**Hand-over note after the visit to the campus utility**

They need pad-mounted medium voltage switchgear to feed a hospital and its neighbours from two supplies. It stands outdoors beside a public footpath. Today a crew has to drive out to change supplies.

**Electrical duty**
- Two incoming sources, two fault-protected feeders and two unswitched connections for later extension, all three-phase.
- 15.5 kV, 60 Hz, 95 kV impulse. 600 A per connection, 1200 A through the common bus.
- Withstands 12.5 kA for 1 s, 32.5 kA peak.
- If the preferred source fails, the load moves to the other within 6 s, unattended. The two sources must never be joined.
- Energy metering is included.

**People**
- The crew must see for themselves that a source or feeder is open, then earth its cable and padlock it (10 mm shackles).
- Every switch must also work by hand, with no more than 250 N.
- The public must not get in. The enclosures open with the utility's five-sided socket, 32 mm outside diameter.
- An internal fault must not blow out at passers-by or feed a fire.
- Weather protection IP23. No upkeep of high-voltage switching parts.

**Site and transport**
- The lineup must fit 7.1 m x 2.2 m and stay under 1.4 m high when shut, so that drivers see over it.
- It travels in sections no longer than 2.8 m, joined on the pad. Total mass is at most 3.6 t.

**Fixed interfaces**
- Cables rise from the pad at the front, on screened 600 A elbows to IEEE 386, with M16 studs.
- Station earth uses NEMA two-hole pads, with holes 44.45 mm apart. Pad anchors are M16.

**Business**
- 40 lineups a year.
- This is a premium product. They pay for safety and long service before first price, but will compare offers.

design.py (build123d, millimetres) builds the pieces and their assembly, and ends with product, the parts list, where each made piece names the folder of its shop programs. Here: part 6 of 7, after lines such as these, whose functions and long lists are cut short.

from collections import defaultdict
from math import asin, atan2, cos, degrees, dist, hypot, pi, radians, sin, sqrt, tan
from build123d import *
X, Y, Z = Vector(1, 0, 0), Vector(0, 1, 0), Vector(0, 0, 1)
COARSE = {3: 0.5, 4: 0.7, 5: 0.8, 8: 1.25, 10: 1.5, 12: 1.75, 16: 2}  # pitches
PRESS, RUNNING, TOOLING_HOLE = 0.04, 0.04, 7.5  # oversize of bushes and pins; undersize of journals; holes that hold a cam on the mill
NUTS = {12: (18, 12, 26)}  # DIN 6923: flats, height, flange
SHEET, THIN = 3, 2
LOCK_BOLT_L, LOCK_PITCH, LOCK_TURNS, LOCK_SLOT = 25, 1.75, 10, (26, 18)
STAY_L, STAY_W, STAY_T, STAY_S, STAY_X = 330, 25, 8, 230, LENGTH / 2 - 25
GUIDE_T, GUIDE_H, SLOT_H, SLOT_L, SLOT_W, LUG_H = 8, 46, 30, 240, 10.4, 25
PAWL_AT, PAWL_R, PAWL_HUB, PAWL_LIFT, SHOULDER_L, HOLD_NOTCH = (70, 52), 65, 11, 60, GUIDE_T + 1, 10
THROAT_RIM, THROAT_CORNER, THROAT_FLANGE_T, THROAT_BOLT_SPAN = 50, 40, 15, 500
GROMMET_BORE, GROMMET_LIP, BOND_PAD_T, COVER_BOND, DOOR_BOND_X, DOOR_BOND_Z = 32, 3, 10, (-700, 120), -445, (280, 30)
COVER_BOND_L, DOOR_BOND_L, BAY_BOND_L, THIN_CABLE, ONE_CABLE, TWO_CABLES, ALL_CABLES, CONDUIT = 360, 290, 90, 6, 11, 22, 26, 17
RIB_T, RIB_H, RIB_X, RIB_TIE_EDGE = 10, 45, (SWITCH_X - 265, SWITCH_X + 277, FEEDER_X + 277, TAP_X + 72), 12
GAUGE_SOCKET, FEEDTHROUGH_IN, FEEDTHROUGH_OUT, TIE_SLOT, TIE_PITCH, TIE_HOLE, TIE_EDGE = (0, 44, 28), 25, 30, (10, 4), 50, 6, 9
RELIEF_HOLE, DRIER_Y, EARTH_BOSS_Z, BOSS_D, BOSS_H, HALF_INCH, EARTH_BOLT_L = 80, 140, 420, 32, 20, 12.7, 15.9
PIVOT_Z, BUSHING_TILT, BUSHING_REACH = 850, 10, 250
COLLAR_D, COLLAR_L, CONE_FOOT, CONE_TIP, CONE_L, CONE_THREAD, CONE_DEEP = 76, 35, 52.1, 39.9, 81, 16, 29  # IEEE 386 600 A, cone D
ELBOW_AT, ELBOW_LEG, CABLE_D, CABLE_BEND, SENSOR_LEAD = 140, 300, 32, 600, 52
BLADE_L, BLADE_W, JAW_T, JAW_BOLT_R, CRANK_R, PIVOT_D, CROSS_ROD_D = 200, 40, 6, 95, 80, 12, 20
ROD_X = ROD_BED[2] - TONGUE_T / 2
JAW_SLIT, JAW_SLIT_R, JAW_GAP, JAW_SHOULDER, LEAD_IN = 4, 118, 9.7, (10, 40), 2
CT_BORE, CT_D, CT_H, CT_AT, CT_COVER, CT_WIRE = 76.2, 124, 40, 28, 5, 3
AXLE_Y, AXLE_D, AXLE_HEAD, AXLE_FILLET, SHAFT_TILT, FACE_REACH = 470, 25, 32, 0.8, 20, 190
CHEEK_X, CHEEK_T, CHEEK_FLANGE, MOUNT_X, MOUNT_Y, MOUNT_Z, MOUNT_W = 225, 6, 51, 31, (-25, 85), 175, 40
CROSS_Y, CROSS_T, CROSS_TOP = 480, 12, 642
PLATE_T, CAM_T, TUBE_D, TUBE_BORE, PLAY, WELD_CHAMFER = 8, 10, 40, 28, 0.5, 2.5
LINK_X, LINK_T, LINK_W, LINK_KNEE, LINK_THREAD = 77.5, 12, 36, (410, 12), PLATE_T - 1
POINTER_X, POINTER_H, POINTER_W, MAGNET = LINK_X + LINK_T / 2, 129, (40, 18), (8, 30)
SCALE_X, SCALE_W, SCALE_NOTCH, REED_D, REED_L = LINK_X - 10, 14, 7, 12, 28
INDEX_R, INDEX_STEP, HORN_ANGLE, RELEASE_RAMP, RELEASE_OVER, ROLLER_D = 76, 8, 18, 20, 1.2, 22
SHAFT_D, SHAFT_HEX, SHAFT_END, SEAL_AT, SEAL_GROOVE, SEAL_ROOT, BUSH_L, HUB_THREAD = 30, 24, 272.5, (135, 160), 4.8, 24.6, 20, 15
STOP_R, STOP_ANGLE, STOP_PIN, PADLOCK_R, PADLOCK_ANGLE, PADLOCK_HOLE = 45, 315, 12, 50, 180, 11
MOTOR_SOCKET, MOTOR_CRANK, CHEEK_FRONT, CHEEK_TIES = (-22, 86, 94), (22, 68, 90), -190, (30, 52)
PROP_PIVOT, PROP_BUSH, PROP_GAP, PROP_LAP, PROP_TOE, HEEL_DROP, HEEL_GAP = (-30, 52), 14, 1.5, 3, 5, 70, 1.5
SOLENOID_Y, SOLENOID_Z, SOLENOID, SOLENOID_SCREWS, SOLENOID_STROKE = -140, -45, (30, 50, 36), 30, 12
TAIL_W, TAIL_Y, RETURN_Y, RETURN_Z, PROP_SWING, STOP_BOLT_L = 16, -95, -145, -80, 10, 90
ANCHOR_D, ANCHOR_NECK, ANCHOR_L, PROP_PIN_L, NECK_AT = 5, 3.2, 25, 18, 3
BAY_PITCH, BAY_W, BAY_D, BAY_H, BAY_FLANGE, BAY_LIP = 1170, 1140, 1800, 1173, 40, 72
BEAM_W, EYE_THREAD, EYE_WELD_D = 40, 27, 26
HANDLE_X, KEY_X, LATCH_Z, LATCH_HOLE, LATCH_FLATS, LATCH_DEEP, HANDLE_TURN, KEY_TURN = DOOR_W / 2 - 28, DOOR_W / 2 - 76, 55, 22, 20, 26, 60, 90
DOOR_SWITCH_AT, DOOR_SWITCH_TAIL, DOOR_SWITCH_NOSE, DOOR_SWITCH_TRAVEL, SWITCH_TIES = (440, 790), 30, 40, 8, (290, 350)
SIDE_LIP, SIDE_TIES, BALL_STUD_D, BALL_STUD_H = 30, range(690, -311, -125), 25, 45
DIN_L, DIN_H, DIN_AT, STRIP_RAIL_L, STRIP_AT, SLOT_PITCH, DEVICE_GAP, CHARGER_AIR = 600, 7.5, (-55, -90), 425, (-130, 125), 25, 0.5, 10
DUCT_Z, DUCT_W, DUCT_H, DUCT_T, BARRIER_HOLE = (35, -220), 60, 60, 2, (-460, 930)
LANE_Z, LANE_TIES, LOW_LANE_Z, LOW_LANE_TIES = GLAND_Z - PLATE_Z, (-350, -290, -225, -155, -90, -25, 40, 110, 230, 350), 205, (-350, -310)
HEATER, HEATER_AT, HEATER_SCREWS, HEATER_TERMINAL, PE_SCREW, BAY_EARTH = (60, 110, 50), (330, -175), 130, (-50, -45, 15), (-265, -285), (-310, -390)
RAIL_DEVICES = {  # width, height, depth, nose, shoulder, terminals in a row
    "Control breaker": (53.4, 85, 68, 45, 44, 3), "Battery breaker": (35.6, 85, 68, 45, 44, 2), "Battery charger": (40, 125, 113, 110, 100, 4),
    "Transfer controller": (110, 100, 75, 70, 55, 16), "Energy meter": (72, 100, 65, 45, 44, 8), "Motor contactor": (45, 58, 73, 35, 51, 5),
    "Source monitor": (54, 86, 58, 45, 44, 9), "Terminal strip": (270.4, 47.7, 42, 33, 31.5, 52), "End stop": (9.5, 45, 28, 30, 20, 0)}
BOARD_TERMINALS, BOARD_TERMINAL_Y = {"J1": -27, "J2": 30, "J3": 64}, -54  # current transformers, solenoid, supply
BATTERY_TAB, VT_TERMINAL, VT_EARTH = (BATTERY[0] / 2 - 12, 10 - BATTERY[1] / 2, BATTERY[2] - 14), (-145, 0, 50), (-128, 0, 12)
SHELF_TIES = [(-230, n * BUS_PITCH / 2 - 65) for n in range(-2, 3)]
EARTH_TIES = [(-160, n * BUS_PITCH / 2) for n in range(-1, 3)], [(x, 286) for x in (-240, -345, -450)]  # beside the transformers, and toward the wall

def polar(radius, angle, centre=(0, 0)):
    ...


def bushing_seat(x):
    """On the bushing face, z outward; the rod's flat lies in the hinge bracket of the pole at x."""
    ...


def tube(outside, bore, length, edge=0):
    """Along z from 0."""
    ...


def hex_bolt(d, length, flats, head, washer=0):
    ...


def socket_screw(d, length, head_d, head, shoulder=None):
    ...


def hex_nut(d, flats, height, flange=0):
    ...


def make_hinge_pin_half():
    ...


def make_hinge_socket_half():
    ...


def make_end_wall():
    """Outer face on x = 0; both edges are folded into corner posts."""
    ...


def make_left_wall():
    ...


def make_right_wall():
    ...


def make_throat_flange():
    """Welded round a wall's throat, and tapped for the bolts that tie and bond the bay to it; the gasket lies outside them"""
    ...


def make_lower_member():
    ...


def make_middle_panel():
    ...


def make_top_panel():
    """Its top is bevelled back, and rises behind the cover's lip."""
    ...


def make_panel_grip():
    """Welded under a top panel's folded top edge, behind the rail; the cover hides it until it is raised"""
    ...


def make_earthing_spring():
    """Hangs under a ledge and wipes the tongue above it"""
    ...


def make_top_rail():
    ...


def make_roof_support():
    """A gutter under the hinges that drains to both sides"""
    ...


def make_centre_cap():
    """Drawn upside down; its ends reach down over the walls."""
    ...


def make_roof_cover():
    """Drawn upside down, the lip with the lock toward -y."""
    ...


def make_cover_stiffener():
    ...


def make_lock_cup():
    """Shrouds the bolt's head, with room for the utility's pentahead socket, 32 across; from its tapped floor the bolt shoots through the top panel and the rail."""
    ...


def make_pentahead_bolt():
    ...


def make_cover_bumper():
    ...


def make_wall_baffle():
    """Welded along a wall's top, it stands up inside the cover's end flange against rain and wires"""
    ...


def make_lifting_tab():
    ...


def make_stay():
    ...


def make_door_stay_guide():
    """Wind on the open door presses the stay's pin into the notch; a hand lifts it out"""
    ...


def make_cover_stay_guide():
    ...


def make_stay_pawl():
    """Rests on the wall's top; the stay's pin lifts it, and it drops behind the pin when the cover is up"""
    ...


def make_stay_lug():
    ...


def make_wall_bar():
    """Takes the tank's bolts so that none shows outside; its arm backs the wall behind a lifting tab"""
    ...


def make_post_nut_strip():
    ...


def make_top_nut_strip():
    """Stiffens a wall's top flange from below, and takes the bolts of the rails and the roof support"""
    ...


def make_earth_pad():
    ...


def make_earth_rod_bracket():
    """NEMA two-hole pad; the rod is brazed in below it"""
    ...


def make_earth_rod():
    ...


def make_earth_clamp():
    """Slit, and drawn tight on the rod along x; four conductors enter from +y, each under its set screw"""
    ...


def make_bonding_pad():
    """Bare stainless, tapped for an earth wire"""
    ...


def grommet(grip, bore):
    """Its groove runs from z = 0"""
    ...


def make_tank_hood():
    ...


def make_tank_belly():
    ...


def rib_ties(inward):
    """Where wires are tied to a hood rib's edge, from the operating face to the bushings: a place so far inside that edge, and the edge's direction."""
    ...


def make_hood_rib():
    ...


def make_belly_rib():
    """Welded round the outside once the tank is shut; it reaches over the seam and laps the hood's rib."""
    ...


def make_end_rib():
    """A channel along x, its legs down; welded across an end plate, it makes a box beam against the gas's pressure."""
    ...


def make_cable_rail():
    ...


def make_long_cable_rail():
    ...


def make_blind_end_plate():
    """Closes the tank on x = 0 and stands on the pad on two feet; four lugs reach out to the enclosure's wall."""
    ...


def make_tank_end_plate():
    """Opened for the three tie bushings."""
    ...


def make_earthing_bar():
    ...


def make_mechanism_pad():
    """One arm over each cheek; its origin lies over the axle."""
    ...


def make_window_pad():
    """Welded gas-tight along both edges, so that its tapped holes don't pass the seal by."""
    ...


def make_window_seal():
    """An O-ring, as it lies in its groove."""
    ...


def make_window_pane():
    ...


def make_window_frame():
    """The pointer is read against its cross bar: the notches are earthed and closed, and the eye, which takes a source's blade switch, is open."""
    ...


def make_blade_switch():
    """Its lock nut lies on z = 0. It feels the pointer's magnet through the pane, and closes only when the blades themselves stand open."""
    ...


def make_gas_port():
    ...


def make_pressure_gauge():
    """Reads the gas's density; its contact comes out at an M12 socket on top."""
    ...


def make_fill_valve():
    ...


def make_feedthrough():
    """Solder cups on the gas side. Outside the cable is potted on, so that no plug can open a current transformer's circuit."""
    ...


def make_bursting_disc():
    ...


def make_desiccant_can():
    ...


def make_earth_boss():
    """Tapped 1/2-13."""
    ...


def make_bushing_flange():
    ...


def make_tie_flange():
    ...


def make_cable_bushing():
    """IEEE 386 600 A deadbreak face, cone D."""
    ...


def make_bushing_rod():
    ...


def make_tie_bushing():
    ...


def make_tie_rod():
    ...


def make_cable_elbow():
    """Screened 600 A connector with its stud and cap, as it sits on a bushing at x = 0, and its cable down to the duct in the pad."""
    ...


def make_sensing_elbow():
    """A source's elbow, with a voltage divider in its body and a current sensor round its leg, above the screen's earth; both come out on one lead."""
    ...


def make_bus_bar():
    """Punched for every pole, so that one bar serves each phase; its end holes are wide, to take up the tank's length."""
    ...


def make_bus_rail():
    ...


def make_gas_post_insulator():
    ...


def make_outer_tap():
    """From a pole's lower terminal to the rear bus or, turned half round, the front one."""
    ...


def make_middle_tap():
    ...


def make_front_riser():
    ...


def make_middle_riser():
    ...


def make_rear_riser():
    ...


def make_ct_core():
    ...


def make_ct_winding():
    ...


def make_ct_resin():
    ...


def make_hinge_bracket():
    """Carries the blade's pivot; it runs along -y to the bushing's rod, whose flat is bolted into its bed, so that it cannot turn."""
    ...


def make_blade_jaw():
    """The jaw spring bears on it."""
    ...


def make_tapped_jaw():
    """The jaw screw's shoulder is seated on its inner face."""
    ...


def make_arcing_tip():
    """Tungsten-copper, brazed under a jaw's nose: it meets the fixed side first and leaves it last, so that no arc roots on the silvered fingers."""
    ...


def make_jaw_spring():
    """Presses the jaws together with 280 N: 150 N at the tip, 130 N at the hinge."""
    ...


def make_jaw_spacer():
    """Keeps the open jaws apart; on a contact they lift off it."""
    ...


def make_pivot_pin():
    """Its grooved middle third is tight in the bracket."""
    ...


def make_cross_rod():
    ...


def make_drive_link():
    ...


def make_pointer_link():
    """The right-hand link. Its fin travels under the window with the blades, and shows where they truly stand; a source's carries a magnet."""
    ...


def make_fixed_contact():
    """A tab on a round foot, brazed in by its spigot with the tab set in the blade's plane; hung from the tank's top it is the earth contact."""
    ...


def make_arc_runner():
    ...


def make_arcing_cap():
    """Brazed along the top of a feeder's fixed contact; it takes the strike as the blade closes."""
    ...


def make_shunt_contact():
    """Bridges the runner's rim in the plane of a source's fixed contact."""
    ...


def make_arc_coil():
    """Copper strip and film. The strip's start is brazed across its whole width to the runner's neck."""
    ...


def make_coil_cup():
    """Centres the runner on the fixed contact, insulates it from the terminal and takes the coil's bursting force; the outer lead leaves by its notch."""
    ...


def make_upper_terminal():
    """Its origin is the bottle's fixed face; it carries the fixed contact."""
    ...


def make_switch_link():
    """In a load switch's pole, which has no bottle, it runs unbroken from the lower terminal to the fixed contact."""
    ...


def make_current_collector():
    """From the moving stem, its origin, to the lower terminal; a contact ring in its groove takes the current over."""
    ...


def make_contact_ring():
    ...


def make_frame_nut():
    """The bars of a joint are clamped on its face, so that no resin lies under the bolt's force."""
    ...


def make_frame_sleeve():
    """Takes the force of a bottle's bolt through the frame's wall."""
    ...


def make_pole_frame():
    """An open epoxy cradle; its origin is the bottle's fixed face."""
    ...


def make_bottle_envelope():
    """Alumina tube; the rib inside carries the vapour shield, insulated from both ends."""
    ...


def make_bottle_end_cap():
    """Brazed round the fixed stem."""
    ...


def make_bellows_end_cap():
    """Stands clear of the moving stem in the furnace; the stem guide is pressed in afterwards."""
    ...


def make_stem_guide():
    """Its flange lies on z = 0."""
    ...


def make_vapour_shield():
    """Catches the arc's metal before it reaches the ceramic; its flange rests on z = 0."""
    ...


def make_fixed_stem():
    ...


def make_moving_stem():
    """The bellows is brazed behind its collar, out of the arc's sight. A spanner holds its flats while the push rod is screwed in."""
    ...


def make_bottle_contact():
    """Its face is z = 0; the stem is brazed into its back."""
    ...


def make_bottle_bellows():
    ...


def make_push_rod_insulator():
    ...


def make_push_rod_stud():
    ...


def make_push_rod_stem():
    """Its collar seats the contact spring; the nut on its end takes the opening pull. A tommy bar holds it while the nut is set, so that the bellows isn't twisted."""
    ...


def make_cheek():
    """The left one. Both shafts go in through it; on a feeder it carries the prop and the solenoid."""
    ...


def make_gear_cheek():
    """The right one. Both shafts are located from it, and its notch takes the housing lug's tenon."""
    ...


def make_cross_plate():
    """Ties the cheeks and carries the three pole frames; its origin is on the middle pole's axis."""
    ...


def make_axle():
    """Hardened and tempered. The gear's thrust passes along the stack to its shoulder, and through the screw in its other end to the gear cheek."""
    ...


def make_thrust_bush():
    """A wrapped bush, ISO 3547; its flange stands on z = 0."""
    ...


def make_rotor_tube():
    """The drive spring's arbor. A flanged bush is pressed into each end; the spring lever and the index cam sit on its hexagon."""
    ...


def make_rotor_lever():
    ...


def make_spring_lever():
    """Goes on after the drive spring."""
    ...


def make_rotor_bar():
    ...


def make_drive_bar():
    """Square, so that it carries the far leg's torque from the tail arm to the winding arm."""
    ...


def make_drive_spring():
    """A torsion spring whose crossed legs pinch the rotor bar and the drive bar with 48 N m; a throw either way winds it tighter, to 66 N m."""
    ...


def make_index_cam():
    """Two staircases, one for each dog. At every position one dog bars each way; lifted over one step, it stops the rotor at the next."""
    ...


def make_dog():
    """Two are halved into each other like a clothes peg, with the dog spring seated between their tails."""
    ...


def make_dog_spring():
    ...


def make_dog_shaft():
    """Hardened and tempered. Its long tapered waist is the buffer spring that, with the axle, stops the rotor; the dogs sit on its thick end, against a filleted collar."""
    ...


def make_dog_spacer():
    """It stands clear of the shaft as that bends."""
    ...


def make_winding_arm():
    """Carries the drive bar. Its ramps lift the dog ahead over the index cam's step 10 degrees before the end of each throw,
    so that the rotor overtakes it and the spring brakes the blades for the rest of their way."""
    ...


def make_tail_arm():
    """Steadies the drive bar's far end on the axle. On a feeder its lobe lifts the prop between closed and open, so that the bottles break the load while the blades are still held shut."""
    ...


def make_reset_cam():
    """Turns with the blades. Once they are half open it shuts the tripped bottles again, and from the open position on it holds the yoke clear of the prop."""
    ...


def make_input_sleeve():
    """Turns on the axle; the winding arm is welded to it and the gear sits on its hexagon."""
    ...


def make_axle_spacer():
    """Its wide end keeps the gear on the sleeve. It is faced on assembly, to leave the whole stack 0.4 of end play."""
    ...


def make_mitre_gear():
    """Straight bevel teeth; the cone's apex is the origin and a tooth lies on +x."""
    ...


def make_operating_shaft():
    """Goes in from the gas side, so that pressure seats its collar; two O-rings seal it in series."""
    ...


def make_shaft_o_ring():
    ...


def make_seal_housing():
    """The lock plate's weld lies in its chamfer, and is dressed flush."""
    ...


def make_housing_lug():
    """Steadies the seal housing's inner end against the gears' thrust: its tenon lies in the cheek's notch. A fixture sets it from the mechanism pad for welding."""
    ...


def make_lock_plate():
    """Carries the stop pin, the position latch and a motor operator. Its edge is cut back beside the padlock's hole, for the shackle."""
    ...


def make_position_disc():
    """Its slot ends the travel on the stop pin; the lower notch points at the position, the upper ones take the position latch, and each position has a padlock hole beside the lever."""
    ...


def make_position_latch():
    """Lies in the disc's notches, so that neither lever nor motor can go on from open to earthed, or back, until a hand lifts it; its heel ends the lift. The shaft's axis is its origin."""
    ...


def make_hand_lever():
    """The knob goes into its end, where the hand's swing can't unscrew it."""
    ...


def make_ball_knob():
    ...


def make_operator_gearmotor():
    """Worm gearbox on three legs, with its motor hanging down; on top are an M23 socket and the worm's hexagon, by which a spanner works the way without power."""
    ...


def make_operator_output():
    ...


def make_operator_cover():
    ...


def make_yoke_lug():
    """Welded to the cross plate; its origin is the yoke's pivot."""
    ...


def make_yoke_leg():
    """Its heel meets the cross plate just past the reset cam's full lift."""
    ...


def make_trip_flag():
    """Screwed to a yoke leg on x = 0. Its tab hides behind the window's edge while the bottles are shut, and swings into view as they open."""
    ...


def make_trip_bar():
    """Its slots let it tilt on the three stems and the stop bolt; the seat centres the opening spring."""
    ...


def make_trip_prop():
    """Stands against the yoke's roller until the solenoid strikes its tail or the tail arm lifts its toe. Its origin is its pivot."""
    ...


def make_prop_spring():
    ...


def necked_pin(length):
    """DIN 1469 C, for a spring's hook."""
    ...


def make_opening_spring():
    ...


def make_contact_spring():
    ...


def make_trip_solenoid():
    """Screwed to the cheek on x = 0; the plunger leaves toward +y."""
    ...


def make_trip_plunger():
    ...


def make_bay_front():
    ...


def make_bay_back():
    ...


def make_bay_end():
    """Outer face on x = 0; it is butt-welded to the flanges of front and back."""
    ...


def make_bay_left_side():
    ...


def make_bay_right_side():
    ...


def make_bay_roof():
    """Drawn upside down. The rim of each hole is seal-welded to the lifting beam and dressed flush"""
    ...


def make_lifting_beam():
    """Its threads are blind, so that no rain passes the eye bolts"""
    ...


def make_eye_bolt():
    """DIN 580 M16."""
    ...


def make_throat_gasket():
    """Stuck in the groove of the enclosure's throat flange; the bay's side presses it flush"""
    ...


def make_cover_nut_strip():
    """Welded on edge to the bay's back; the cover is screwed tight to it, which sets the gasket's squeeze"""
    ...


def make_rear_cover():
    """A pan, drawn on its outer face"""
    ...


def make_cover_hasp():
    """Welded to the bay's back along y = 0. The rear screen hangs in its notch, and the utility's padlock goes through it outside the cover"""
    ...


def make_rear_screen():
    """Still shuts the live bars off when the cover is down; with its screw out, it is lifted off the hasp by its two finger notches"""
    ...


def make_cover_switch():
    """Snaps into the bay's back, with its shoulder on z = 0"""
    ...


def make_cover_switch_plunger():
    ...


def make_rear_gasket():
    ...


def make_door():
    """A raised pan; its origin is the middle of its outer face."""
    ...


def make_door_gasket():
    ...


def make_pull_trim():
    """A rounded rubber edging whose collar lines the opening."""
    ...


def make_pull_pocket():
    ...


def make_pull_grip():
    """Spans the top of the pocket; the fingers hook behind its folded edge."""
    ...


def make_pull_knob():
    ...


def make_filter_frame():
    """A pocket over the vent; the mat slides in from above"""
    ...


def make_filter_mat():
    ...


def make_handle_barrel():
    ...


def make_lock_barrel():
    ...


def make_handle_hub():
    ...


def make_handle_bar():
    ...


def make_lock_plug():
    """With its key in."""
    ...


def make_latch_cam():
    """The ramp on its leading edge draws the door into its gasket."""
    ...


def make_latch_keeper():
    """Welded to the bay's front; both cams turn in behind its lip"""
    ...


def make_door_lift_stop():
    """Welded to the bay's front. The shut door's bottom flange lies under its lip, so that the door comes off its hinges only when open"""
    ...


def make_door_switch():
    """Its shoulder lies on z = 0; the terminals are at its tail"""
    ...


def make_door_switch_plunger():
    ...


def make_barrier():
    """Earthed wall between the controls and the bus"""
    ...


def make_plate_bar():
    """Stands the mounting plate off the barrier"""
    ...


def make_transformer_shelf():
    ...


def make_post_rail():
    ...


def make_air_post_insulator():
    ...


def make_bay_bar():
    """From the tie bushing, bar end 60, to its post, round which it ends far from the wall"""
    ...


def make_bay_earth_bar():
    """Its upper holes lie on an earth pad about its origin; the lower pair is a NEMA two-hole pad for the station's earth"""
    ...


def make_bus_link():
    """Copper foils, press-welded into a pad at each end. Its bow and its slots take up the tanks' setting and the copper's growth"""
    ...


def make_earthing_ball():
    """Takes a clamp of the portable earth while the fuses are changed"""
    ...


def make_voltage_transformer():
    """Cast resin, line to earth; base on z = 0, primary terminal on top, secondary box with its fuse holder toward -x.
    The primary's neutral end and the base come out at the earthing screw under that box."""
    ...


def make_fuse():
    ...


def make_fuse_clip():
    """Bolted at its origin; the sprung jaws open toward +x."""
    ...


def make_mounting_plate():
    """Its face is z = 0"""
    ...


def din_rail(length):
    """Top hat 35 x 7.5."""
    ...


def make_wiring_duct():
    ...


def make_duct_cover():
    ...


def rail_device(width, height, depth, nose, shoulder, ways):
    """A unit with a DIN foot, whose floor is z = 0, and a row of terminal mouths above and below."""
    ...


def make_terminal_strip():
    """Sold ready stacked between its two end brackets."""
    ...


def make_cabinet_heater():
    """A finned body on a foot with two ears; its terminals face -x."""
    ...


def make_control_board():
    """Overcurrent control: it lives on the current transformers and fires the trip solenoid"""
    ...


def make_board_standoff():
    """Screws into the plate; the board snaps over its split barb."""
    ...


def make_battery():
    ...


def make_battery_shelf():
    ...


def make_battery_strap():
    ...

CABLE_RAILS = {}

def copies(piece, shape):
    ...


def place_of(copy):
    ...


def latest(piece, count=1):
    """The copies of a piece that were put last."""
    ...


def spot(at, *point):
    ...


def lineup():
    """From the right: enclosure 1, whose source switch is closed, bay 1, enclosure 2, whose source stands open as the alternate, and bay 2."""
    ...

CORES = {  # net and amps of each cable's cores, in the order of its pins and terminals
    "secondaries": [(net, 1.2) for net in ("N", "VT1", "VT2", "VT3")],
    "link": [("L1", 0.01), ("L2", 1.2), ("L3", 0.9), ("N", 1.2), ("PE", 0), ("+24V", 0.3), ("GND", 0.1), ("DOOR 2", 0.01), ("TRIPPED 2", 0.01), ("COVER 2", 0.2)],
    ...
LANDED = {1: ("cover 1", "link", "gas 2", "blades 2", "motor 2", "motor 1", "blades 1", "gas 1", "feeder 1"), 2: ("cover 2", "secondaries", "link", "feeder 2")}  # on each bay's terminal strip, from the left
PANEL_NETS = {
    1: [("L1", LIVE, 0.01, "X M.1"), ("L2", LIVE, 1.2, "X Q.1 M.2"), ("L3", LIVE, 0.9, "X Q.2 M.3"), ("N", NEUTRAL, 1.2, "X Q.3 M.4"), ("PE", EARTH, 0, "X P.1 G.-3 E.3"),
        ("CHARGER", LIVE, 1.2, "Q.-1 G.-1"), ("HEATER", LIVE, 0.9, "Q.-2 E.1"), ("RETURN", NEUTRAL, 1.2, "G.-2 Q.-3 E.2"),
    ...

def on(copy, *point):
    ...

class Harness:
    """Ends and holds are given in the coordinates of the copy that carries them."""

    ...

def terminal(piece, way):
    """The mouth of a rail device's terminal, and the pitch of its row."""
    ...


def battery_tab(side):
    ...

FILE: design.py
def tank_wiring(number, after, ribs, rail):
    """The solenoid's leads go up the cheek and forward along one rib; the current transformers' join them, and all go back along the other rib to the feedthrough."""
    loom, cheek = Harness(f"tank {number}", after), latest("Cheek")[0]
    climb = loom.straight([loom.tie(cheek, (CHEEK_T / 2, CHEEK_FRONT - 2.5, z), Z) for z in CHEEK_TIES])
    forward, back = ([loom.tie(rib, place + X * RIB_T / 2, along) for place, along in ties] for rib, ties in zip(ribs, (rib_ties(2.5)[3:], rib_ties(4.5)[::-1])))
    across = loom.along(rail, {-200: 6, -150: 7, -100: 7, 0: 8, 100: 8, 200: 9}, cover="braid")
    solenoid = loom.end("solenoid", f"Trip solenoid-{number}", "lead", (SOLENOID[0] - 8, -SOLENOID[1] / 2, -11), -Y, pitch=3)
    loom.run(solenoid, 105, climb[0])
    loom.run(climb[-1], 115, loom.straight(forward)[0])
    loom.run(forward[-1], 116, across[-200])
    loom.run(across[200], 110, loom.straight(back[:-1], cover="braid")[0], cover="braid")
    loom.run(back[-2], 115, back[-1], 145, loom.end("wall", f"Feedthrough-{number}", "solder", (0, 0, -FEEDTHROUGH_IN), -Z, pitch=3.5), cover="braid")
    for phase, transformer, x in zip("ABC", latest("CT resin", 3), (-150, 0, 200)):
        loom.run(loom.end(phase, transformer, "lead", (0, CT_D / 2, 0), Y, pitch=2.3), round(dist(loom.ends[phase]["at"], loom.holds[across[x]]["at"]) + 8), across[x])
    sources = [f"{unit}.{pin}" for unit in (*"ABC", solenoid) for pin in (1, 2)]
    loom.wires += [[net, source, f"wall.{pin}", f"1.5 mm2 {'white' if pin % 2 else 'black'} PTFE", amps] for pin, (source, (net, amps)) in enumerate(zip(sources, CORES[f"feeder {number}"]), 1)]


def panel_wiring(number, after, units, ducts):
    """Each wire leaves its terminal through the nearest slot of a duct; a loop on the left joins the two ducts."""
    loom, plate, level = Harness(f"panel {number}", after), f"Mounting plate-{number}", DUCT_H / 2
    strip, taps = [net for cable in LANDED[number] for net, _ in CORES[cable]], defaultdict(dict)

    def slot(point):
        duct = min(ducts, key=lambda copy: abs(on(copy)[2] - point[2]))
        x, y, _ = (place_of(duct).inverse() * Pos(*point)).position
        return duct, round(x / SLOT_PITCH) * SLOT_PITCH, y / abs(y)

    def tap(duct, x):
        if x not in taps[duct]:
            taps[duct][x] = loom.hold(duct, (x, 0, level), X)
        return taps[duct][x]

    def branch(name, point, **more):
        duct, x, side = slot(point)
        mouth = on(duct, x, side * DUCT_W / 2, level)
        loom.run(name, round(dist(point, mouth) + DUCT_W / 2 - 2), mouth, tap(duct, x), **more)

    def pin(name):
        tag, way = name.split(".")
        if tag in loom.ends:
            return name
        place, _ = terminal(units[tag].rsplit("-", 1)[0], int(way))
        point = on(units[tag], *place)
        key = f"{tag} {'upper' if place[1] > 0 else 'lower'} {slot(point)[1]}"
        if key not in loom.ends:
            branch(loom.end(key, units[tag], "ferrule", place, Y * place[1], pins={}), point)
        pins = loom.ends[key]["pins"]
        pins[way.lstrip("-")] = point
        loom.ends[key]["at"] = [round(sum(values) / len(pins), 3) for values in zip(*pins.values())]
        return f"{key}.{way.lstrip('-')}"

    loom.end("E", units["E"], "ferrule", HEATER_TERMINAL, -X, Y, pitch=6)
    loom.end("S", f"Door switch-{number}", "ferrule", (0, 0, -DOOR_SWITCH_TAIL), -Z, pitch=6)
    for reference, x in BOARD_TERMINALS.items():
        loom.ends[reference] = {"board": f"Control board-{number}", "ref": reference}
        branch(reference, on(f"Control board-{number}", x, BOARD_TERMINAL_Y, 0))
    branch(loom.end("P", units["P"], "ring M5", (0, 0, 0), Y, Z), on(units["P"]))
    if "F" in units:
        for n, side in ((1, -1), (2, 1)):
            branch(loom.end(f"B{n}", f"Battery-{n}", "spade 6.3", battery_tab(side), Z), on(f"Battery-{n}", *battery_tab(side)), cover="sleeve")
    for net, wire, amps, chain in PANEL_NETS[number]:
        stops = [name for word in chain.split() for name in ([f"X.-{way}" for way, landed in enumerate(strip, 1) if landed == net] if word == "X" else [word])]
        for pair in zip(stops, stops[1:]):
            names = dict.fromkeys(net.split()[0] if name[0] == "J" else net for name in pair)
            loom.wires.append([">".join(names), *map(pin, pair), wire, amps])
    upper, lower = (loom.straight([taps[duct][x] for x in sorted(taps[duct])], **{"in": duct}) for duct in ducts)
    loop = [loom.holds[upper[0]]["at"], on(ducts[0], -DIN_L / 2, 0, level), on(plate, DIN_AT[0] - DIN_L / 2 - 60, DIN_AT[1], level), on(ducts[1], -DIN_L / 2, 0, level), loom.holds[lower[0]]["at"]]
    loom.run(upper[0], round(sum(map(dist, loop, loop[1:]))), *loop[1:-1], lower[0], cover="spiral")
    loom.run(lower[-1], round(dist(loom.holds[lower[-1]]["at"], loom.ends["E"]["at"])), "E", **{"in": ducts[1]})
    ties = loom.straight([loom.tie(plate, (x, DUCT_Z[0], 3)) for x in SWITCH_TIES], cover="sleeve")
    loom.run(upper[-1], 112, ties[0], cover="sleeve")
    loom.run(ties[-1], 392, "S", cover="sleeve")


def field_cables(after):
    """Tied along the rails on each tank before its roof goes on; on site they are led through the walls and along the top of a control panel, from which each drops to its terminals."""
    between, right, left = (f"Wall grommet-{n}" for n in (1, 2, 3))
    for number, last, motor_at, exits in ((1, 300, -400, [(1, right, {"sensors 1": 110, "feeder 1": 40, "gas 1": -25, "blades 1": -25, "motor 1": -25})]),
                                          (2, 700, -100, [(2, left, {"feeder 2": -90, "link": -155}), (1, between, {"sensors 2": -350, "link": -290, "gas 2": -225, "blades 2": -225, "motor 2": -225})])):
        elbows = [f"Sensing elbow-{3 * number - back}" for back in (2, 1, 0)]
        loom, (long_rail, *rails) = Harness(f"tank {number} cables", elbows[0]), CABLE_RAILS[number]
        trunk = loom.along(long_rail, {x: ONE_CABLE if number == 1 and x > motor_at else ALL_CABLES for x in range(-700, last + 1, 2 * TIE_PITCH)})
        motor = loom.end(f"motor {number}", f"Operator gearmotor-{number}", "M23 10", MOTOR_SOCKET, Y)
        gauge = loom.end(f"gas {number}", f"Pressure gauge-{number}", "M12 4", GAUGE_SOCKET, Y)
        feeder = loom.end(f"feeder {number}", f"Feedthrough-{number}", "mould", (0, 0, FEEDTHROUGH_OUT), Z)
        blades, over_frame = loom.end(f"blades {number}", f"Blade switch-{number}", "lead", (0, 0, REED_L), Z), on(rails[0], -20, 5, 60)
        for loops, rail, thick, x in zip(({motor: [280], gauge: [225], blades: [310, over_frame]}, {feeder: [315]}), rails, (CONDUIT, ONE_CABLE), (motor_at, 300)):
            top = loom.along(rail, dict.fromkeys(range(200, -201, -2 * TIE_PITCH), thick))
            for end, loop in loops.items():
                loom.run(end, *loop, top[-100 if end == blades else 200])
            loom.run(top[-200], round(1.17 * dist(loom.holds[top[-200]]["at"], loom.holds[trunk[x]]["at"])), trunk[x])
        place, pitch = terminal("Source monitor", 5)
        monitor = loom.end(f"sensors {number}", f"Source monitor-{3 - number}", "ferrule", place, Y, pitch=pitch, after=after)
        for i, (phase, elbow, x, tail) in enumerate(zip("ABC", elbows, (-600, -500, -400), (310, 265, 265))):
            loom.run(loom.end(phase, elbow, "lead", spot(bushing_seat(-ROD_X), 0, SENSOR_LEAD, ELBOW_AT), Vector(0, *polar(1, 90 - BUSHING_TILT))), tail, trunk[x])
            cores = [[f"{net} {phase}{number}", str(pin), str(3 * i + pin), colour, 0.001] for pin, (net, colour) in enumerate((("VOLTS", "brown"), ("AMPS", "black"), ("COMMON", "blue")), 1)]
            loom.cables.append({"kind": "3x0.34 screened cable", "from": phase, "to": monitor, "cores": cores})
        for (bay_number, wall, drops), end in zip(exits, (-700, last)):
            *_, farthest = drops.values()
            lane = [x for x in LANE_TIES if x <= farthest] if end > 0 else [x for x in LANE_TIES[::-1] if x >= farthest]
            inside = {x: loom.tie(f"Mounting plate-{bay_number}", (x, LANE_Z, (CONDUIT if x == farthest else TWO_CABLES) / 2), after=after) for x in lane}
            loom.run(trunk[end], 800, on(wall, 0, 0, 50), on(wall, 0, 0, -30), loom.straight([*inside.values()])[0], cover="ties")
            for cable, x in drops.items():
                terminals = monitor if cable == monitor else loom.land(bay_number, cable, after=after)
                loom.run(inside[x], round(1.13 * dist(loom.holds[inside[x]]["at"], loom.ends[terminals]["at"])), terminals)
                if cable in (motor, gauge, blades, feeder):
                    loom.cable(cable, cable, f"bay {bay_number} {cable}")
    loom.cable("link", "bay 2 link", "bay 1 link")


def cover_cable(number, after, side):
    """From the rear cover's switch under the lip of the left side and under the lifting beam, and through the barrier to the terminals."""
    name, grommet = f"cover {number}", f"Barrier grommet-{number}"
    loom = Harness(name, after)
    ties = [loom.tie(side, (SHEET / 2 - BAY_FLANGE, -y, BAY_H - SIDE_LIP - THIN_CABLE / 2), Y) for y in SIDE_TIES]
    behind = sum(y > 0 for y in SIDE_TIES)
    loom.run(loom.straight(ties[:behind])[-1], 130, on(side, SHEET / 2 - BAY_FLANGE, 0, BAY_H - BEAM_W - THIN_CABLE), loom.straight(ties[behind:])[0])
    lane = loom.straight([loom.tie(f"Mounting plate-{number}", (x, LOW_LANE_Z, THIN_CABLE / 2)) for x in LOW_LANE_TIES])
    loom.run(loom.end(name, f"Cover switch-{number}", "ferrule", (0, 0, -DOOR_SWITCH_TAIL), -Z, pitch=6), 280, ties[0])
    loom.run(ties[-1], 487, on(grommet, 0, 10, 30), on(grommet, 0, 10, -10), lane[0])
    loom.run(lane[-1], 86, loom.land(number, name))
    loom.cable(name, name, f"bay {number} {name}")


def transformer_earths(shelf, bolt):
    """Each voltage transformer's primary neutral and base has a wire of its own to the earth bar, where the three are crimped in one lug."""
    loom = Harness("transformer earths", bolt)
    beside_units, to_wall = (loom.straight([loom.tie(shelf, (*place, -ONE_CABLE / 2), along) for place in row]) for row, along in zip(EARTH_TIES, (Y, -X)))
    loom.run(beside_units[-1], 120, to_wall[0])
    loom.run(to_wall[-1], 360, loom.end("bar", bolt, "ring M12", (0, 0, 0), -X, Z, mm2=25))
    for n, (length, tie) in enumerate(zip((108, 108, 140), (*beside_units[::2], to_wall[0])), 1):
        loom.run(loom.end(f"T{n}", f"Voltage transformer-{n}", "ring M8", VT_EARTH, -Y, -X), length, tie)
        loom.wires.append(["PE", f"T{n}.1", "bar.1", "6 mm2 green-yellow flex"])


def secondaries(after):
    """From the voltage transformers under their shelf, and through the barrier to the terminals of the metering bay."""
    loom = Harness("secondaries", after)
    ties = loom.straight([loom.tie("Transformer shelf-1", (*place, -CONDUIT / 2), Y) for place in SHELF_TIES], cover="conduit 13")
    lane, terminals = loom.straight([loom.tie("Mounting plate-2", (x, LANE_Z, CONDUIT / 2)) for x in LANE_TIES[:2]], cover="conduit 13"), loom.land(2, "secondaries")
    loom.run(ties[0], 725, on("Barrier grommet-2", 0, -5, 40), on("Barrier grommet-2", 0, -5, -10), lane[0], cover="conduit 13")
    loom.run(lane[-1], 130, terminals, cover="sleeve")
    for n, tie in enumerate(ties[::2], 1):
        loom.run(loom.end(f"T{n}", f"Voltage transformer-{n}", "ferrule", VT_TERMINAL, -X, Y, pitch=12), 130, tie, cover="sleeve")
        loom.wires += [[f"VT{n}", f"T{n}.1", f"{terminals}.{n + 1}", "2.5 mm2 black", 1.2], ["N", f"T{n}.2", f"T{n - 1}.2" if n > 1 else f"{terminals}.1", "2.5 mm2 white", 1.2]]


# ---------------------------------------------------------------- Materials and bought units

STEEL, STRONG, CASE, TOUGH, STAINLESS = "mild steel S235", "structural steel S355", "case-hardening steel 16MnCr5", "alloy steel 42CrMo4", "stainless steel 304L"
COPPER, ALUMINIUM, EPOXY, EPDM, FOAM, DEVICE = "copper ETP", "aluminium 5052-H32", "cast epoxy", "rubber EPDM", "foam", "PA6-GF30 V0"
ALUMINA, KOVAR, OFHC, ARCING, TUNGSTEN, WEAR = "ceramic Al2O3", "nickel alloy Kovar", "copper OFHC", "copper-chromium contact", "tungsten-copper contact", "wear steel 450 HB"
GREEN, ZINC, BRIGHT, RUBBER, RESIN, LAMINATE, GREY = "#66776a paint", "zinc steel", "stainless steel", "black rubber", "#8a3b22 plastic", "#b9c48a plastic", "light grey plastic"
HINGE = "weld-on hinge 16 x 100 with feet, stainless"
GEARMOTOR = "worm gear motor 24 V 120 W, 6 rpm, 80 N m, self-locking, suppressed by chokes and capacitors, with three position and two limit switches and a hand-crank hexagon"
SOLENOID_UNIT = "push solenoid 24 V, 200 W pulse, 150 N, stroke 12"
DUCT = "slotted wiring duct 60 x 60 with cover, 600 long"
DOOR_SWITCH = "plunger door switch for a 22 mm hole, 24 V 2 A, closed when pressed"
COVER_SWITCH = "snap-in plunger switch for a 16 mm hole, 24 V 2 A, closed when pressed"
LATCH = "T-handle cam latch, barrel 22 x 26"
KEY_LOCK = "brass cam lock 22 x 26 with key"
ELBOW_STUD = {"male": True, "d": CONE_THREAD, "pitch": 2, **{end: spot(bushing_seat(-ROD_X), 0, 0, COLLAR_L + CONE_L - depth) for end, depth in (("from", 0), ("to", 24))}}


def thread(male, d, start, end, pitch=None, at=(0, 0)):
    return {"male": male, "d": d, "pitch": pitch or COARSE[d], "from": [*at, start], "to": [*at, end]}


def made(folder, material, finish, **more):
    return {"folder": folder, "material": material, "finish": finish, **more}


def bought(name, material, finish, grams, *threads):
    return {"bought": name, "material": material, "finish": finish, "grams": grams, **({"threads": threads} if threads else {})}


def round_fit(z, d, size, position=0.05):
    """A journal, a bush's seat or a sealing face about the piece's z axis."""
    return {"at": [0, 0, z], "d": d, "size": size, "position": position, "ra": 0.8}


def toleranced(datums, *features):
    return {"general": "ISO 2768-mK", "datums": datums, "features": features}


def flange_nut(d, grams):
    return bought(f"serrated flange nut M{d}, class 8, zinc plated, DIN 6923", "steel, class 8", ZINC, grams, thread(False, d, 0, NUTS[d][1]))


def joint_bolt(d, length, grams):
    return bought(f"hexagon bolt M{d} x {length}, 8.8, with captive conical washer", "steel, class 8.8", ZINC, grams, thread(True, d, 0, -length))


def locked_screw(kind, d, length, grams):
    return bought(f"{kind} M{d} x {length}, 8.8, thread lock", "steel, class 8.8", ZINC, grams, thread(True, d, 0, -length))


def shoulder_screw(shoulder, length, d, tail, grams):
    return bought(f"shoulder screw {shoulder} x {length}, M{d} x {tail}, thread lock", "steel, class 12.9", ZINC, grams, thread(True, d, -length, -length - tail))


if __name__ == "__main__":
    lineup()
    assembly = Compound(children=[
        *copies("End wall", make_end_wall()),  # End wall
        *copies("Left wall", make_left_wall()),  # Left wall
        *copies("Right wall", make_right_wall()),  # Right wall
        *copies("Lower member", make_lower_member()),  # Lower member
        *copies("Middle panel", make_middle_panel()),  # Middle panel
        *copies("Top panel", make_top_panel()),  # Top panel
        *copies("Panel grip", make_panel_grip()),  # Panel grip
        *copies("Earthing spring", make_earthing_spring()),  # Earthing spring
        *copies("Top rail", make_top_rail()),  # Top rail
        *copies("Roof support", make_roof_support()),  # Roof support
        *copies("Centre cap", make_centre_cap()),  # Centre cap
        *copies("Roof cover", make_roof_cover()),  # Roof cover
        *copies("Cover stiffener", make_cover_stiffener()),  # Cover stiffener
        *copies("Lock cup", make_lock_cup()),  # Lock cup
        *copies("Pentahead bolt", make_pentahead_bolt()),  # Pentahead bolt
        *copies("Lifting tab", make_lifting_tab()),  # Lifting tab
        *copies("Stay", make_stay()),  # Stay
        *copies("Cover stay guide", make_cover_stay_guide()),  # Cover stay guide
        *copies("Door stay guide", make_door_stay_guide()),  # Door stay guide
        *copies("Stay lug", make_stay_lug()),  # Stay lug
        *copies("Stay pawl", make_stay_pawl()),  # Stay pawl
        *copies("Wall bar", make_wall_bar()),  # Wall bar
        *copies("Wall baffle", make_wall_baffle()),  # Wall baffle
        *copies("Throat flange", make_throat_flange()),  # Throat flange
        *copies("Post nut strip", make_post_nut_strip()),  # Post nut strip
        *copies("Top nut strip", make_top_nut_strip()),  # Top nut strip
        *copies("Earth pad", make_earth_pad()),  # Earth pad
        *copies("Earth rod bracket", make_earth_rod_bracket()),  # Earth rod bracket
        *copies("Earth rod", make_earth_rod()),  # Earth rod
        *copies("Bonding pad", make_bonding_pad()),  # Bonding pad
        *copies("Tank hood", make_tank_hood()),  # Tank hood
        *copies("Tank belly", make_tank_belly()),  # Tank belly
        *copies("Hood rib", make_hood_rib()),  # Hood rib
        *copies("Belly rib", make_belly_rib()),  # Belly rib
        *copies("End rib", make_end_rib()),  # End rib
        *copies("Cable rail", make_cable_rail()),  # Cable rail
        *copies("Long cable rail", make_long_cable_rail()),  # Long cable rail
        *copies("Tank end plate", make_tank_end_plate()),  # Tank end plate
        *copies("Blind end plate", make_blind_end_plate()),  # Blind end plate
        *copies("Earthing bar", make_earthing_bar()),  # Earthing bar
        *copies("Mechanism pad", make_mechanism_pad()),  # Mechanism pad
        *copies("Window pad", make_window_pad()),  # Window pad
        *copies("Window pane", make_window_pane()),  # Window pane
        *copies("Window frame", make_window_frame()),  # Window frame
        *copies("Gas port", make_gas_port()),  # Gas port
        *copies("Earth boss", make_earth_boss()),  # Earth boss
        *copies("Bushing flange", make_bushing_flange()),  # Bushing flange
        *copies("Tie flange", make_tie_flange()),  # Tie flange
        *copies("Cable bushing", make_cable_bushing()),  # Cable bushing
        *copies("Bushing rod", make_bushing_rod()),  # Bushing rod
        *copies("Tie bushing", make_tie_bushing()),  # Tie bushing
        *copies("Tie rod", make_tie_rod()),  # Tie rod
        *copies("Bus bar", make_bus_bar()),  # Bus bar
        *copies("Bus rail", make_bus_rail()),  # Bus rail
        *copies("Outer tap", make_outer_tap()),  # Outer tap
        *copies("Middle tap", make_middle_tap()),  # Middle tap
        *copies("Front riser", make_front_riser()),  # Front riser
        *copies("Middle riser", make_middle_riser()),  # Middle riser
        *copies("Rear riser", make_rear_riser()),  # Rear riser
        *copies("CT core", make_ct_core()),  # CT core
        *copies("CT winding", make_ct_winding()),  # CT winding
        *copies("CT resin", make_ct_resin()),  # CT resin
        *copies("Hinge bracket", make_hinge_bracket()),  # Hinge bracket
        *copies("Blade jaw", make_blade_jaw()),  # Blade jaw
        *copies("Tapped jaw", make_tapped_jaw()),  # Tapped jaw
        *copies("Arcing tip", make_arcing_tip()),  # Arcing tip
        *copies("Jaw spring", make_jaw_spring()),  # Jaw spring
        *copies("Jaw spacer", make_jaw_spacer()),  # Jaw spacer
        *copies("Cross rod", make_cross_rod()),  # Cross rod
        *copies("Drive link", make_drive_link()),  # Drive link
        *copies("Pointer link", make_pointer_link()),  # Pointer link
        *copies("Fixed contact", make_fixed_contact()),  # Fixed contact
        *copies("Earth contact", make_fixed_contact()),  # Earth contact
        *copies("Arcing cap", make_arcing_cap()),  # Arcing cap
        *copies("Arc runner", make_arc_runner()),  # Arc runner
        *copies("Shunt contact", make_shunt_contact()),  # Shunt contact
        *copies("Arc coil", make_arc_coil()),  # Arc coil
        *copies("Coil cup", make_coil_cup()),  # Coil cup
        *copies("Upper terminal", make_upper_terminal()),  # Upper terminal
        *copies("Switch link", make_switch_link()),  # Switch link
        *copies("Current collector", make_current_collector()),  # Current collector
        *copies("Pole frame", make_pole_frame()),  # Pole frame
        *copies("Frame nut", make_frame_nut()),  # Frame nut
        *copies("Frame sleeve", make_frame_sleeve()),  # Frame sleeve
        *copies("Bottle envelope", make_bottle_envelope()),  # Bottle envelope
        *copies("Bottle end cap", make_bottle_end_cap()),  # Bottle end cap
        *copies("Bellows end cap", make_bellows_end_cap()),  # Bellows end cap
        *copies("Vapour shield", make_vapour_shield()),  # Vapour shield
        *copies("Fixed stem", make_fixed_stem()),  # Fixed stem
        *copies("Moving stem", make_moving_stem()),  # Moving stem
        *copies("Bottle contact", make_bottle_contact()),  # Bottle contact
        *copies("Bottle bellows", make_bottle_bellows()),  # Bottle bellows
        *copies("Contact spring", make_contact_spring()),  # Contact spring
        *copies("Push rod insulator", make_push_rod_insulator()),  # Push rod insulator
        *copies("Push rod stud", make_push_rod_stud()),  # Push rod stud
        *copies("Push rod stem", make_push_rod_stem()),  # Push rod stem
        *copies("Cheek", make_cheek()),  # Cheek
        *copies("Gear cheek", make_gear_cheek()),  # Gear cheek
        *copies("Cross plate", make_cross_plate()),  # Cross plate
        *copies("Axle", make_axle()),  # Axle
        *copies("Rotor tube", make_rotor_tube()),  # Rotor tube
        *copies("Rotor lever", make_rotor_lever()),  # Rotor lever
        *copies("Spring lever", make_spring_lever()),  # Spring lever
        *copies("Index cam", make_index_cam()),  # Index cam
        *copies("Rotor bar", make_rotor_bar()),  # Rotor bar
        *copies("Drive bar", make_drive_bar()),  # Drive bar
        *copies("Drive spring", make_drive_spring()),  # Drive spring
        *copies("Dog", make_dog()),  # Dog
        *copies("Dog spring", make_dog_spring()),  # Dog spring
        *copies("Dog shaft", make_dog_shaft()),  # Dog shaft
        *copies("Dog spacer", make_dog_spacer()),  # Dog spacer
        *copies("Winding arm", make_winding_arm()),  # Winding arm
        *copies("Tail arm", make_tail_arm()),  # Tail arm
        *copies("Reset cam", make_reset_cam()),  # Reset cam
        *copies("Input sleeve", make_input_sleeve()),  # Input sleeve
        *copies("Axle spacer", make_axle_spacer()),  # Axle spacer
        *copies("Operating shaft", make_operating_shaft()),  # Operating shaft
        *copies("Seal housing", make_seal_housing()),  # Seal housing
        *copies("Housing lug", make_housing_lug()),  # Housing lug
        *copies("Lock plate", make_lock_plate()),  # Lock plate
        *copies("Position disc", make_position_disc()),  # Position disc
        *copies("Position latch", make_position_latch()),  # Position latch
        *copies("Hand lever", make_hand_lever()),  # Hand lever
        *copies("Operator cover", make_operator_cover()),  # Operator cover
        *copies("Yoke lug", make_yoke_lug()),  # Yoke lug
        *copies("Yoke leg", make_yoke_leg()),  # Yoke leg
        *copies("Trip flag", make_trip_flag()),  # Trip flag
        *copies("Trip bar", make_trip_bar()),  # Trip bar
        *copies("Trip prop", make_trip_prop()),  # Trip prop
        *copies("Prop spring", make_prop_spring()),  # Prop spring
        *copies("Opening spring", make_opening_spring()),  # Opening spring
        *copies("Bay front", make_bay_front()),  # Bay front
        *copies("Bay back", make_bay_back()),  # Bay back
        *copies("Bay end", make_bay_end()),  # Bay end
        *copies("Bay left side", make_bay_left_side()),  # Bay left side
        *copies("Bay right side", make_bay_right_side()),  # Bay right side
        *copies("Bay roof", make_bay_roof()),  # Bay roof
        *copies("Lifting beam", make_lifting_beam()),  # Lifting beam
        *copies("Throat gasket", make_throat_gasket()),  # Throat gasket
        *copies("Cover nut strip", make_cover_nut_strip()),  # Cover nut strip
        *copies("Rear cover", make_rear_cover()),  # Rear cover
        *copies("Cover hasp", make_cover_hasp()),  # Cover hasp
        *copies("Rear screen", make_rear_screen()),  # Rear screen
        *copies("Rear gasket", make_rear_gasket()),  # Rear gasket
        *copies("Door", make_door()),  # Door
        *copies("Door gasket", make_door_gasket()),  # Door gasket
        *copies("Pull trim", make_pull_trim()),  # Pull trim
        *copies("Pull pocket", make_pull_pocket()),  # Pull pocket
        *copies("Pull grip", make_pull_grip()),  # Pull grip
        *copies("Pull knob", make_pull_knob()),  # Pull knob
        *copies("Filter frame", make_filter_frame()),  # Filter frame
        *copies("Filter mat", make_filter_mat()),  # Filter mat
        *copies("Latch keeper", make_latch_keeper()),  # Latch keeper
        *copies("Door lift stop", make_door_lift_stop()),  # Door lift stop
        *copies("Barrier", make_barrier()),  # Barrier
        *copies("Transformer shelf", make_transformer_shelf()),  # Transformer shelf
        *copies("Post rail", make_post_rail()),  # Post rail
        *copies("Bay bar", make_bay_bar()),  # Bay bar
        *copies("Bay earth bar", make_bay_earth_bar()),  # Bay earth bar
        *copies("Plate bar", make_plate_bar()),  # Plate bar
        *copies("Mounting plate", make_mounting_plate()),  # Mounting plate
        *copies("Control board", make_control_board()),  # Control board
        *copies("Battery shelf", make_battery_shelf()),  # Battery shelf
        *copies("Battery strap", make_battery_strap()),  # Battery strap
        *copies("Hinge pin half", make_hinge_pin_half()),  # Hinge pin half
        *copies("Hinge socket half", make_hinge_socket_half()),  # Hinge socket half
        *copies("Cover bumper", make_cover_bumper()),  # Cover bumper
        *copies("Pressure gauge", make_pressure_gauge()),  # Pressure gauge
        *copies("Fill valve", make_fill_valve()),  # Fill valve
        *copies("Feedthrough", make_feedthrough()),  # Feedthrough
        *copies("Bursting disc", make_bursting_disc()),  # Bursting disc
        *copies("Desiccant can", make_desiccant_can()),  # Desiccant can
        *copies("Cable elbow", make_cable_elbow()),  # Cable elbow
        *copies("Sensing elbow", make_sensing_elbow()),  # Sensing elbow
        *copies("Gas post insulator", make_gas_post_insulator()),  # Gas post insulator
        *copies("Air post insulator", make_air_post_insulator()),  # Air post insulator
        *copies("Bus link", make_bus_link()),  # Bus link
        *copies("Earthing ball", make_earthing_ball()),  # Earthing ball
        *copies("Pivot pin", make_pivot_pin()),  # Pivot pin
        *copies("Contact ring", make_contact_ring()),  # Contact ring
        *copies("Stem guide", make_stem_guide()),  # Stem guide
        *copies("Wipe nut", hex_nut(12, 18, 14.4)),  # Wipe nut
        *copies("Mitre gear", make_mitre_gear()),  # Mitre gear
        *copies("Axle bush", tube(TUBE_BORE + PRESS, AXLE_D + 0.04, BUSH_L)),  # Axle bush
        *copies("Thrust bush", make_thrust_bush()),  # Thrust bush
        *copies("Shaft bush", tube(SHAFT_D + 4 + PRESS, SHAFT_D + 0.04, BUSH_L)),  # Shaft bush

        *copies("Prop bush", tube(PROP_BUSH + PRESS, PIVOT_D + 0.04, CAM_T)),  # Prop bush
        *copies("Cam follower", socket_screw(10, CAM_T, ROLLER_D, 12.5)),  # Cam follower
        *copies("Shaft O-ring", make_shaft_o_ring()),  # Shaft O-ring
        *copies("Window seal", make_window_seal()),  # Window seal
        *copies("Stop pin", tube(STOP_PIN + PRESS, 0, 18, 0.5)),  # Stop pin
        *copies("Spring anchor", necked_pin(ANCHOR_L)),  # Spring anchor
        *copies("Prop pin", necked_pin(PROP_PIN_L)),  # Prop pin
        *copies("Disc pin", tube(6 + PRESS, 3.6, 40)),  # Disc pin
        *copies("Ball knob", make_ball_knob()),  # Ball knob
        *copies("Operator gearmotor", make_operator_gearmotor()),  # Operator gearmotor
        *copies("Operator output", make_operator_output()),  # Operator output
        *copies("Blade switch", make_blade_switch()),  # Blade switch
        *copies("Pointer magnet", tube(MAGNET[0], 0, MAGNET[1])),  # Pointer magnet
        *copies("Trip solenoid", make_trip_solenoid()),  # Trip solenoid
        *copies("Trip plunger", make_trip_plunger()),  # Trip plunger
        *copies("Eye bolt", make_eye_bolt()),  # Eye bolt
        *copies("Handle barrel", make_handle_barrel()),  # Handle barrel
        *copies("Handle hub", make_handle_hub()),  # Handle hub
        *copies("Handle bar", make_handle_bar()),  # Handle bar
        *copies("Handle cam", make_latch_cam()),  # Handle cam
        *copies("Lock barrel", make_lock_barrel()),  # Lock barrel
        *copies("Lock plug", make_lock_plug()),  # Lock plug
        *copies("Lock cam", make_latch_cam()),  # Lock cam
        *copies("Barrel nut", hex_nut(LATCH_HOLE, 27, 5)),  # Barrel nut
        *copies("Voltage transformer", make_voltage_transformer()),  # Voltage transformer
        *copies("Fuse", make_fuse()),  # Fuse
        *copies("Fuse clip", make_fuse_clip()),  # Fuse clip
        *copies("DIN rail", din_rail(DIN_L)),  # DIN rail
        *copies("Terminal rail", din_rail(STRIP_RAIL_L)),  # Terminal rail
        *copies("Wiring duct", make_wiring_duct()),  # Wiring duct
        *copies("Duct cover", make_duct_cover()),  # Duct cover
        *copies("End stop", rail_device(*RAIL_DEVICES["End stop"])),  # End stop
        *copies("Control breaker", rail_device(*RAIL_DEVICES["Control breaker"])),  # Control breaker
        *copies("Battery charger", rail_device(*RAIL_DEVICES["Battery charger"])),  # Battery charger
        *copies("Transfer controller", rail_device(*RAIL_DEVICES["Transfer controller"])),  # Transfer controller
        *copies("Source monitor", rail_device(*RAIL_DEVICES["Source monitor"])),  # Source monitor
        *copies("Energy meter", rail_device(*RAIL_DEVICES["Energy meter"])),  # Energy meter
        *copies("Motor contactor", rail_device(*RAIL_DEVICES["Motor contactor"])),  # Motor contactor
        *copies("Battery breaker", rail_device(*RAIL_DEVICES["Battery breaker"])),  # Battery breaker
        *copies("Terminal strip", make_terminal_strip()),  # Terminal strip
        *copies("Cabinet heater", make_cabinet_heater()),  # Cabinet heater
        *copies("Battery", make_battery()),  # Battery
        *copies("Door switch", make_door_switch()),  # Door switch
        *copies("Door switch plunger", make_door_switch_plunger()),  # Door switch plunger
        *copies("Cover switch", make_cover_switch()),  # Cover switch
        *copies("Cover switch plunger", make_cover_switch_plunger()),  # Cover switch plunger
        *copies("Wall grommet", grommet(THROAT_FLANGE_T + 2 * SHEET, GROMMET_BORE)),  # Wall grommet
        *copies("Barrier grommet", grommet(THIN, GROMMET_BORE)),  # Barrier grommet
        *copies("Earth clamp", make_earth_clamp()),  # Earth clamp
        *copies("Earth bolt", hex_bolt(HALF_INCH, EARTH_BOLT_L, 19.05, 7.9)),  # Earth bolt
        *copies("Board standoff", make_board_standoff()),  # Board standoff
        *copies("Weld nut M8", hex_nut(8, 14, 6.5)),  # Weld nut M8
        *copies("Nut M12", hex_nut(12, *NUTS[12])),  # Nut M12
        *copies("Bolt M8x20", hex_bolt(8, 20, 13, 5.3)),  # Bolt M8x20
        *copies("Bolt M10x16", hex_bolt(10, 16, 16, 6.4)),  # Bolt M10x16
        *copies("Bolt M12x14", hex_bolt(12, 14, 18, 7.5)),  # Bolt M12x14
        *copies("Bolt M12x20", hex_bolt(12, 20, 18, 7.5)),  # Bolt M12x20
        *copies("Joint bolt M10x25", hex_bolt(10, 25, 16, 9, 23)),  # Joint bolt M10x25
        *copies("Joint bolt M10x35", hex_bolt(10, 35, 16, 9, 23)),  # Joint bolt M10x35
        *copies("Joint bolt M10x50", hex_bolt(10, 50, 16, 9, 23)),  # Joint bolt M10x50
        *copies("Joint bolt M12x25", hex_bolt(12, 25, 18, 10.5, 29)),  # Joint bolt M12x25
        *copies("Joint bolt M12x35", hex_bolt(12, 35, 18, 10.5, 29)),  # Joint bolt M12x35
        *copies("Throat bolt", hex_bolt(10, 16, 15, 10, 22)),  # Throat bolt
        *copies("Hub screw", hex_bolt(8, 12, 13, 7.3, 40)),  # Hub screw
        *copies("Screw M4x6", socket_screw(4, 6, 7, 4)),  # Screw M4x6
        *copies("Screw M4x12", socket_screw(4, 12, 7, 4)),  # Screw M4x12
        *copies("Screw M5x8", socket_screw(5, 8, 8.5, 5)),  # Screw M5x8
        *copies("Screw M8x35", socket_screw(8, 35, 13, 8)),  # Screw M8x35
        *copies("Screw M8x70", socket_screw(8, 70, 13, 8)),  # Screw M8x70
        *copies("Screw M10x25", socket_screw(10, 25, 16, 10)),  # Screw M10x25
        *copies("Security screw", socket_screw(8, 12, 14, 4.4)),  # Security screw
        *copies("Stay screw", socket_screw(8, SHOULDER_L + STAY_T, 16, 7, (9.96, SHOULDER_L))),  # Stay screw
        *copies("Pawl screw", socket_screw(8, SHOULDER_L + GUIDE_T, 16, 7, (9.96, SHOULDER_L))),  # Pawl screw
        *copies("Jaw screw", socket_screw(8, JAW_SHOULDER[1] + JAW_T, 16, 7, (9.96, JAW_SHOULDER[1]))),  # Jaw screw
        *copies("Pivot screw", socket_screw(10, 21, 18, 8, (11.96, 11))),  # Pivot screw
        *copies("Link screw", socket_screw(8, LINK_T + 1 + LINK_THREAD, 18, 8, (11.96, LINK_T + 1))),  # Link screw
        *copies("Stop bolt", socket_screw(10, STOP_BOLT_L + CROSS_T, 24, 11, (13.96, STOP_BOLT_L))),  # Stop bolt
    ])

    undone = 360 * LOCK_TURNS
    product = {
        "name": "Pad-mounted medium voltage switchgear",
        "yearly": 40,
        "pieces": {
            "End wall": made("end_wall", STEEL, GREEN),
            "Left wall": made("left_wall", STEEL, GREEN),
            "Right wall": made("right_wall", STEEL, GREEN),
            "Lower member": made("lower_member", STEEL, GREEN),
            "Middle panel": made("middle_panel", STEEL, GREEN),
            "Top panel": made("top_panel", STEEL, GREEN),
            "Panel grip": made("panel_grip", STEEL, GREEN),
            "Earthing spring": made("earthing_spring", "stainless spring steel 301", BRIGHT, flexible=True),
